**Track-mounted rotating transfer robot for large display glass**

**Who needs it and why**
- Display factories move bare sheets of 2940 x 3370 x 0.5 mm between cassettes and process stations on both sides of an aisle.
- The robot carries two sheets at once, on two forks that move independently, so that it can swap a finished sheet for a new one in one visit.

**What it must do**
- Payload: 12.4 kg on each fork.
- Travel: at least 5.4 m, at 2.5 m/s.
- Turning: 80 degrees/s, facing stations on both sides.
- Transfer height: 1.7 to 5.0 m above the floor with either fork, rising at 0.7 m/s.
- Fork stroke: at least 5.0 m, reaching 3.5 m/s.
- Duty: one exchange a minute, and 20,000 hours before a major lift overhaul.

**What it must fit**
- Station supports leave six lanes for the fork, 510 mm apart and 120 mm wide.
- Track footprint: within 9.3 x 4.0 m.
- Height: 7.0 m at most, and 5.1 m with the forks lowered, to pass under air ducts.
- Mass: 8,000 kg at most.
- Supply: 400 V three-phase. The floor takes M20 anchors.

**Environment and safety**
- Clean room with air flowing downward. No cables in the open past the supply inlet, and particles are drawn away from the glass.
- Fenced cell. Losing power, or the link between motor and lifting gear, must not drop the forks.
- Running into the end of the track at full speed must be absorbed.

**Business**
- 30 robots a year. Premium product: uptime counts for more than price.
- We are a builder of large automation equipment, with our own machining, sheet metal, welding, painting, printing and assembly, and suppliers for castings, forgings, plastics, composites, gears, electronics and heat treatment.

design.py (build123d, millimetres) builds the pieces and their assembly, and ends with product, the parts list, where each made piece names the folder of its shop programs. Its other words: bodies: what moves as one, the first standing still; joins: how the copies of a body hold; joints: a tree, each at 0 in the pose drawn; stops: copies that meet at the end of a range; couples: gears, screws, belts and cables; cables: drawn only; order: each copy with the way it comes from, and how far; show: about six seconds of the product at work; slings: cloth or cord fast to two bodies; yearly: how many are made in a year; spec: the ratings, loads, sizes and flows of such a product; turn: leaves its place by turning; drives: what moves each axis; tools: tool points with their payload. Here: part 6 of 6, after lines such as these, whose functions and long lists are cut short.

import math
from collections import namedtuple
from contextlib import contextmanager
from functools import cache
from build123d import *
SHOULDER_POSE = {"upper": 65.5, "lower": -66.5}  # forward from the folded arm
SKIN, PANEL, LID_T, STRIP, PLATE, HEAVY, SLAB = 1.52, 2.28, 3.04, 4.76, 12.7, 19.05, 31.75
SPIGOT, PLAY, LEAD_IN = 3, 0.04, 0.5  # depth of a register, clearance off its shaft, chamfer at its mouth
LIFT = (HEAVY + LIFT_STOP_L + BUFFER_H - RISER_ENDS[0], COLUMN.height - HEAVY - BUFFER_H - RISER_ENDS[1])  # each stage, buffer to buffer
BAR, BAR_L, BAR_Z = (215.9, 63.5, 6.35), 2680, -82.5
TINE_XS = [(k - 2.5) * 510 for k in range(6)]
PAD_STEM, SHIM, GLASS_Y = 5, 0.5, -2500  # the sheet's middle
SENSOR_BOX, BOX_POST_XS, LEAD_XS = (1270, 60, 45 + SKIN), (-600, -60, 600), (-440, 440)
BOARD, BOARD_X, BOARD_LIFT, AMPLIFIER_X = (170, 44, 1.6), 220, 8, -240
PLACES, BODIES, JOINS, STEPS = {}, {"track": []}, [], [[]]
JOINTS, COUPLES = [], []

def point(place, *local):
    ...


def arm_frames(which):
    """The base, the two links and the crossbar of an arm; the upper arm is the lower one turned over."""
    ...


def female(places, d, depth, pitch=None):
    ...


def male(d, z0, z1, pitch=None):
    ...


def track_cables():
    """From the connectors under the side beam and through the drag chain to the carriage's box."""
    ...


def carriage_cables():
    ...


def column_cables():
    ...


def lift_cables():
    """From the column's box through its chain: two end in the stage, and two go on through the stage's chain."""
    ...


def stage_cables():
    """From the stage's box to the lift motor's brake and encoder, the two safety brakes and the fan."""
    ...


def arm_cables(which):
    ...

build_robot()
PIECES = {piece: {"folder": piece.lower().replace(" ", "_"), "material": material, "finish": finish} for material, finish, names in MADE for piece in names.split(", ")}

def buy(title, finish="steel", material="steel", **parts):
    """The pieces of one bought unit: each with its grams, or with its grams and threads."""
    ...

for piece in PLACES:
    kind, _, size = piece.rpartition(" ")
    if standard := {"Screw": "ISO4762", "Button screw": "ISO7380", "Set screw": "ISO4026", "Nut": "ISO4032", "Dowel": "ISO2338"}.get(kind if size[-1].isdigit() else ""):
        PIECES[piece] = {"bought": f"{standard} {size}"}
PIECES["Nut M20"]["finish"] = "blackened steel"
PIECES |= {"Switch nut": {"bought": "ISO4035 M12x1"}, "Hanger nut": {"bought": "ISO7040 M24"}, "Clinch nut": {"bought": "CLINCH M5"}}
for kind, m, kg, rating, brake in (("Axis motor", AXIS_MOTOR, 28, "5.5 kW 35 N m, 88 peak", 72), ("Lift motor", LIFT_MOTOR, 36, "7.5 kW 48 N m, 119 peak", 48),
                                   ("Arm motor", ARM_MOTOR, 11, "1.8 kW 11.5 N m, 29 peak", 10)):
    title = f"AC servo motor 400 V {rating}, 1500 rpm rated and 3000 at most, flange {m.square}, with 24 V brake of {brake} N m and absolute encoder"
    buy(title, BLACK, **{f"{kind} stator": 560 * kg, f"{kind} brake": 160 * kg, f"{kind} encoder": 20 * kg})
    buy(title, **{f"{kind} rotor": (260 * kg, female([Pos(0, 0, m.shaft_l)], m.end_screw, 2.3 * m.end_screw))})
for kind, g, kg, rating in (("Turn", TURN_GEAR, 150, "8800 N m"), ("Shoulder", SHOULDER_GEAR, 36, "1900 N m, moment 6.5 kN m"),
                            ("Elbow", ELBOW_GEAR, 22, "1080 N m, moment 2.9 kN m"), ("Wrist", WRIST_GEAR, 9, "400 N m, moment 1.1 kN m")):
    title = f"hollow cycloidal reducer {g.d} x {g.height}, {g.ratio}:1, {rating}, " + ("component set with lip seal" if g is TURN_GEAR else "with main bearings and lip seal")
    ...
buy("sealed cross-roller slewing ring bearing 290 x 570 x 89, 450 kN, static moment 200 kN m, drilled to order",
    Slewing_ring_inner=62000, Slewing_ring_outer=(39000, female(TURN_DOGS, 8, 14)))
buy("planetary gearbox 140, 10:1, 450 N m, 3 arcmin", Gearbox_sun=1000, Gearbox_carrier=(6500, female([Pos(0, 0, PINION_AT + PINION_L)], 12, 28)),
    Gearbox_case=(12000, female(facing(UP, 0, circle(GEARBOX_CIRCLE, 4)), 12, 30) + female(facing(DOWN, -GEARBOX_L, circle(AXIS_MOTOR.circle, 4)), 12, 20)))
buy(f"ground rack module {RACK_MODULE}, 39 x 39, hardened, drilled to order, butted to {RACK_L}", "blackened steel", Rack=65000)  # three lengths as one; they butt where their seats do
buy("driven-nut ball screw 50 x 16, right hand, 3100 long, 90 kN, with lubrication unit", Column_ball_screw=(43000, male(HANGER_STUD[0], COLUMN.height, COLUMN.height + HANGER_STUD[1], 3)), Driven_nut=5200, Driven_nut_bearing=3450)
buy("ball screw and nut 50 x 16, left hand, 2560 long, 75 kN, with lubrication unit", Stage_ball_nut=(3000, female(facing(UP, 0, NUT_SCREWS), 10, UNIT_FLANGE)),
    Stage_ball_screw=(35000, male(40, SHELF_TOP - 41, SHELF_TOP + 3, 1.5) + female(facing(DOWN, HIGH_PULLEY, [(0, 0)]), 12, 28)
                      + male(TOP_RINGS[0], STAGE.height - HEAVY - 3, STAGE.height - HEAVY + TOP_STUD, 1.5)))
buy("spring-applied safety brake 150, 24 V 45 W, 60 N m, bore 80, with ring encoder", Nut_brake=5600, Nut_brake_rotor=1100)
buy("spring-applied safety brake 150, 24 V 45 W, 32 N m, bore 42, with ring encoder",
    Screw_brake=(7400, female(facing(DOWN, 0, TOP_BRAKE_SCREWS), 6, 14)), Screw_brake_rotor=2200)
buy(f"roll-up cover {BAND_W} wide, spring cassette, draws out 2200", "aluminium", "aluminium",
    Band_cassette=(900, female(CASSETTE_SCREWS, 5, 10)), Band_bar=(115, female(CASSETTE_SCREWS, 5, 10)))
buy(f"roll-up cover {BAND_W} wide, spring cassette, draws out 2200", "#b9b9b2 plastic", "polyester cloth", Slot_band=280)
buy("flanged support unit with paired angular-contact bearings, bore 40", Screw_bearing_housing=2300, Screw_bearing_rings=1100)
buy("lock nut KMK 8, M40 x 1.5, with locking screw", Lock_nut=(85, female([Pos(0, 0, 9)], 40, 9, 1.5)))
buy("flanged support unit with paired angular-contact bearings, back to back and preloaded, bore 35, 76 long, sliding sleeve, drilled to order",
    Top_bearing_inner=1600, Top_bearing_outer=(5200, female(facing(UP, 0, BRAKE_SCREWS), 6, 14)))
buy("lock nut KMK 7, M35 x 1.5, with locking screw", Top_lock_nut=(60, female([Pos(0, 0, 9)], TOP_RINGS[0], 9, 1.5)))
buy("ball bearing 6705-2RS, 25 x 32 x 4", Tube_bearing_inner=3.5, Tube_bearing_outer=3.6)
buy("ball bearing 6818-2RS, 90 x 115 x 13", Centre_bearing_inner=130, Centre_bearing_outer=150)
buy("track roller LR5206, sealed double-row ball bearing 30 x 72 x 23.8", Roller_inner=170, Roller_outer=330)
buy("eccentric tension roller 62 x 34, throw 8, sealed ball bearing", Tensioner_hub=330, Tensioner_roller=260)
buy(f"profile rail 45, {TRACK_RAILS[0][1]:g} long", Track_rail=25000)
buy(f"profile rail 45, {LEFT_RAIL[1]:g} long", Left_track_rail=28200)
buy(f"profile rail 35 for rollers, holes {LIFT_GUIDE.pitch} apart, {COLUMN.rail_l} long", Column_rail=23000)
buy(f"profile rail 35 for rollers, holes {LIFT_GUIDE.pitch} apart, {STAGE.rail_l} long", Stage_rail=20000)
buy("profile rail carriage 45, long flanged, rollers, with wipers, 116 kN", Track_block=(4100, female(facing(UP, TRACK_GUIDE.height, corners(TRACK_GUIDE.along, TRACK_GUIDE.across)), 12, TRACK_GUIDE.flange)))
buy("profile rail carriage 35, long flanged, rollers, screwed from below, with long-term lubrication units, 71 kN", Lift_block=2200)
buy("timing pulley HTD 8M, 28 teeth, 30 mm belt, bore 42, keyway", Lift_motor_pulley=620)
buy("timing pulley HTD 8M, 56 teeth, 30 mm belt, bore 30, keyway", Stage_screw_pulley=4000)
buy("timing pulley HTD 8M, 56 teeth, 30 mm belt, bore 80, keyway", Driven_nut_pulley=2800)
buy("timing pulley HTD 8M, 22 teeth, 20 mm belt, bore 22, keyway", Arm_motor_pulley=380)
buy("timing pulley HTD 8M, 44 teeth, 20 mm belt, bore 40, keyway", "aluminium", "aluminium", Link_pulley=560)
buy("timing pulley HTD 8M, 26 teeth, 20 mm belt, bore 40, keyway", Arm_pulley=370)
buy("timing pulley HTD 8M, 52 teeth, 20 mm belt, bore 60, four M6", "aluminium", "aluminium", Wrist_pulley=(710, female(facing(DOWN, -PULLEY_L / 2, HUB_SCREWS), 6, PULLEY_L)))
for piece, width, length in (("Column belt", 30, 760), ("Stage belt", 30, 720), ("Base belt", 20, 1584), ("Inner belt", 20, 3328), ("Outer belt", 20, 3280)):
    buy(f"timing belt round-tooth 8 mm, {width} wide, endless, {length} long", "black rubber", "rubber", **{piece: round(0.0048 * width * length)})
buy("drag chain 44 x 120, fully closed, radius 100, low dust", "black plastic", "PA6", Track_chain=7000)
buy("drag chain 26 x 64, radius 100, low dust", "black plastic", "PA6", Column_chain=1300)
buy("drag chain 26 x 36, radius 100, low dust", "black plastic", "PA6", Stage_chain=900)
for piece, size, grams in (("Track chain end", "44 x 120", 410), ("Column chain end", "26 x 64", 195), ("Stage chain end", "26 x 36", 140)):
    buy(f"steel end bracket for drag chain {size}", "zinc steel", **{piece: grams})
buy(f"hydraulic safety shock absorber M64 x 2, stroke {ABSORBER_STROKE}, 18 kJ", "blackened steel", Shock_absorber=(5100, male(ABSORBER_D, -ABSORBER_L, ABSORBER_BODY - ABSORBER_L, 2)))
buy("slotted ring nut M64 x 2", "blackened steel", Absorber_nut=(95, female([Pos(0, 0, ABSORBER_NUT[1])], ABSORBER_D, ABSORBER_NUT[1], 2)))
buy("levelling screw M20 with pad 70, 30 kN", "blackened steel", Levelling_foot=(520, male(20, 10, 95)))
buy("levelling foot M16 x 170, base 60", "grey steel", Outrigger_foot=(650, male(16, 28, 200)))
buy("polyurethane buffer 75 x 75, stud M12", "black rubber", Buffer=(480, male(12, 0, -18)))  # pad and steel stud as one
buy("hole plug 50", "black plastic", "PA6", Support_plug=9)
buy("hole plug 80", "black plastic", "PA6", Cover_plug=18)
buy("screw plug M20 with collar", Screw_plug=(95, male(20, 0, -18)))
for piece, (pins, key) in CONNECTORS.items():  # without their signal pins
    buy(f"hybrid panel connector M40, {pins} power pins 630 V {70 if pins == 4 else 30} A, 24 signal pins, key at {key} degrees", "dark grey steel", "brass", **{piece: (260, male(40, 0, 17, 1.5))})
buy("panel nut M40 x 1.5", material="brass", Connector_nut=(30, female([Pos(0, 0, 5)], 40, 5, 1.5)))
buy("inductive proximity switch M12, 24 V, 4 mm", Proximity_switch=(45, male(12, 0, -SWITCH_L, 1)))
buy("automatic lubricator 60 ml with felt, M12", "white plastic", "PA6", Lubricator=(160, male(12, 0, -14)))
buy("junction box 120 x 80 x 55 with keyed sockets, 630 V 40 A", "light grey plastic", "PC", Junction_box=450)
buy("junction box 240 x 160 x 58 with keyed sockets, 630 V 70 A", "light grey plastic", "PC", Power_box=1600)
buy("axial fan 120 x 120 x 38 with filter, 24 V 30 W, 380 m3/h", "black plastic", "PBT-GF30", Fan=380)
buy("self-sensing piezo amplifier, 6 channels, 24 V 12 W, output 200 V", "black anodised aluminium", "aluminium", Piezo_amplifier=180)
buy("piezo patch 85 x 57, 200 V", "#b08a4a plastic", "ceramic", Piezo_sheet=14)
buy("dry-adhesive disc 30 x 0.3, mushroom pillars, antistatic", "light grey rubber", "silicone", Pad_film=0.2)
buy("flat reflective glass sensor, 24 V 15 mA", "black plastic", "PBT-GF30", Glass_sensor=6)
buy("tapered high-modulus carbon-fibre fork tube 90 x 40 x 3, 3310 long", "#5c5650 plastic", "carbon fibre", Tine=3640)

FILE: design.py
buy("carbon-fibre tube 38 x 20 x 3, 942 long", "#5c5650 plastic", "carbon fibre", Tine_tip=455)
buy("hexagon standoff M3 x 8, male-female", "brass", "brass", Board_standoff=(2, male(3, 0, -6) + female([Pos(0, 0, BOARD_LIFT)], 3, 6.6)))
buy("hexagon standoff M5 x 45, male-female", Box_standoff=(18, male(5, 0, -6) + female([Pos(0, 0, SENSOR_BOX[2] - SKIN)], 5, 11)))
buy("large washer ISO 7094 M8", Washer_M8=13)
buy("large washer ISO 7093 M6", Washer_M6=2.8)
buy("spherical washer and seat DIN 6319 C and D, 17", Spherical_washer=32)  # as one ring
buy("large washer ISO 7093 M24", Hanger_washer=140)
buy("pack of shim foils 86 x 55, 0.5 in steps of 0.01", "stainless steel", "stainless steel", Tine_shim=17)
buy("straight cone-head grease nipple M10 x 1", "zinc steel", Grease_nipple=(6, male(10, 0, -5.5, 1)))
buy("earthing ring lug M8, crimped, 6 mm2", "tin", "copper", Earth_terminal=2.4)
buy("earthing ring lug M5, crimped, 1.5 mm2", "tin", "copper", Earth_lug=0.9)
buy("in-line M12 plug and socket, five pins, keyed, in an adhesive clip", "black plastic", "PA6", Cable_coupler=45)
buy("adhesive cable clip 8", "black plastic", "PA6", Cable_clip=3)
for piece, hole, grams in (("Arm tube bush", 22.4, 1.3), ("Turn tube bush", 63.5, 4)):
    buy(f"flanged cable bush for a {hole} hole", "black plastic", "PA6", **{piece: grams})
for d, grams in ((8, 10), (12, 22)):
    buy(f"diamond locating pin {d - PLAY:g} x 30, press-fit shank {d} m6, hardened", **{f"Diamond pin {d}x30": grams})
for size, grams in ((30, 3.3), (40, 6), (80, 27)):
    buy(f"shaft circlip DIN 471 {size}", "blackened spring steel", "spring steel", **{f"Circlip {size}": grams})
    PIECES[f"Circlip {size}"]["flexible"] = True

product = {
    "name": "Track-mounted dual-arm glass substrate robot",
    "yearly": 30,
    "pieces": PIECES,
    "bodies": BODIES,
    "joins": JOINS,  # steel is MAG welded, carbon fibre is bonded with epoxy
    "joints": JOINTS,
    "stops": [{"joint": "lift", "at": LIFT[0], "between": ["Riser-1", "Buffer-1"]}, {"joint": "lift", "at": LIFT[1], "between": ["Riser-2", "Buffer-5"]}],
    "couples": COUPLES,
    "slings": [["Slot band-1", "column", "stage"]],
    "drives": [
        {"joint": "travel", "by": ["Axis motor stator-1", "Axis motor rotor-1"], "rated": 4100, "peak": 10300, "speed": 2500, "brake": True},
        {"joint": "turn", "by": ["Axis motor stator-2", "Axis motor rotor-2"], "rated": 5300, "peak": 13000, "speed": 80, "brake": True},
        {"joint": "lift", "by": ["Lift motor stator-1", "Lift motor rotor-1"], "rated": 33900, "peak": 84000, "speed": 350, "brake": True},
        {"joint": "upper shoulder", "by": ["Arm motor stator-1", "Arm motor rotor-1"], "rated": 1090, "peak": 2700, "speed": 75, "brake": True},
        {"joint": "lower shoulder", "by": ["Arm motor stator-2", "Arm motor rotor-2"], "rated": 1090, "peak": 2700, "speed": 75, "brake": True},
    ],
    "tools": [  # the middle of the sheet, between each fork's two inner tines
        {"on": f"Tine-{k * len(TINE_XS) + 1}", "at": point(arm_frames(which)[3], 0, GLASS_Y, BAR[1] / 2), "payload_kg": 12.4} for k, which in enumerate(SHOULDER_POSE)
    ],
    # The cabinet, which is left out, feeds four connectors, each with a key of its own. From each run a power cable with its
    # earth core, and a signal cable for the 24 V brakes, the encoders and the switches; all eight plug into the carriage's box.
    #   1: lift drive, 400 V, 26 A rated and 65 A peak, 4 x 6 mm2, by the column's box to the lift motor; 24 V, 7 A, to the
    #      stage's box, for that motor's brake and encoder, the two safety brakes with their encoders, and a fan
    #   2: turn drive, 400 V, 21 A rated and 52 A peak, 4 x 4 mm2, to the turning motor
    #   3: two arm drives, 400 V, 8.4 A rated and 20 A peak, 7 x 1.5 mm2 on seven pins, by the column's box (two fans, two lift
    #      switches) to the support's box; the drives hold each shoulder to the peak above. 24 V, 3 A, RS-485 and an earth core go
    #      to each fork: the core to a lug on the crossbar, the rest to the board, which reads two glass sensors and feeds the
    #      amplifier of the six piezo sheets
    #   4: travel drive, 400 V, 21 A rated and 52 A peak, 4 x 4 mm2, to the travel motor; two travel switches and the turning switch
    # The track has an earth lead from connector 1. The robot is anchored to the floor and works in a fenced cell.
    # Stop buttons, door switches and limit switches give a stop of category 1: the drives ramp down, then lose their torque, and
    # the brakes drop. If the mains fail, the lift motor's brake stops the forks with under 0.7 g, and the safety brakes follow 0.5 s
    # later on buffered 24 V. They drop at once if a ring encoder departs from the motor's, as it does when a belt breaks.
    # In the last 1120 of travel, which the dogs mark, more than 1500 mm/s drops the travel brake; the absorbers take the rest.
    "cables": track_cables() + carriage_cables() + column_cables() + lift_cables() + stage_cables() + [run for which in SHOULDER_POSE for run in arm_cables(which)],
    "order": STEPS[0],
    "show": [
        {"move": {"lift": 40}, "seconds": 0.4},
        {"move": {"upper shoulder": -132}, "seconds": 1.8},
        {"move": {"travel": -3200, "turn": -180, "lift": -600}, "seconds": 2.2},
        {"move": {"lower shoulder": 135}, "seconds": 1.8},
        {"move": {"lift": -540}, "seconds": 0.4},
    ],
    "spec": {"grams": 6700000, "volts": 400},
}
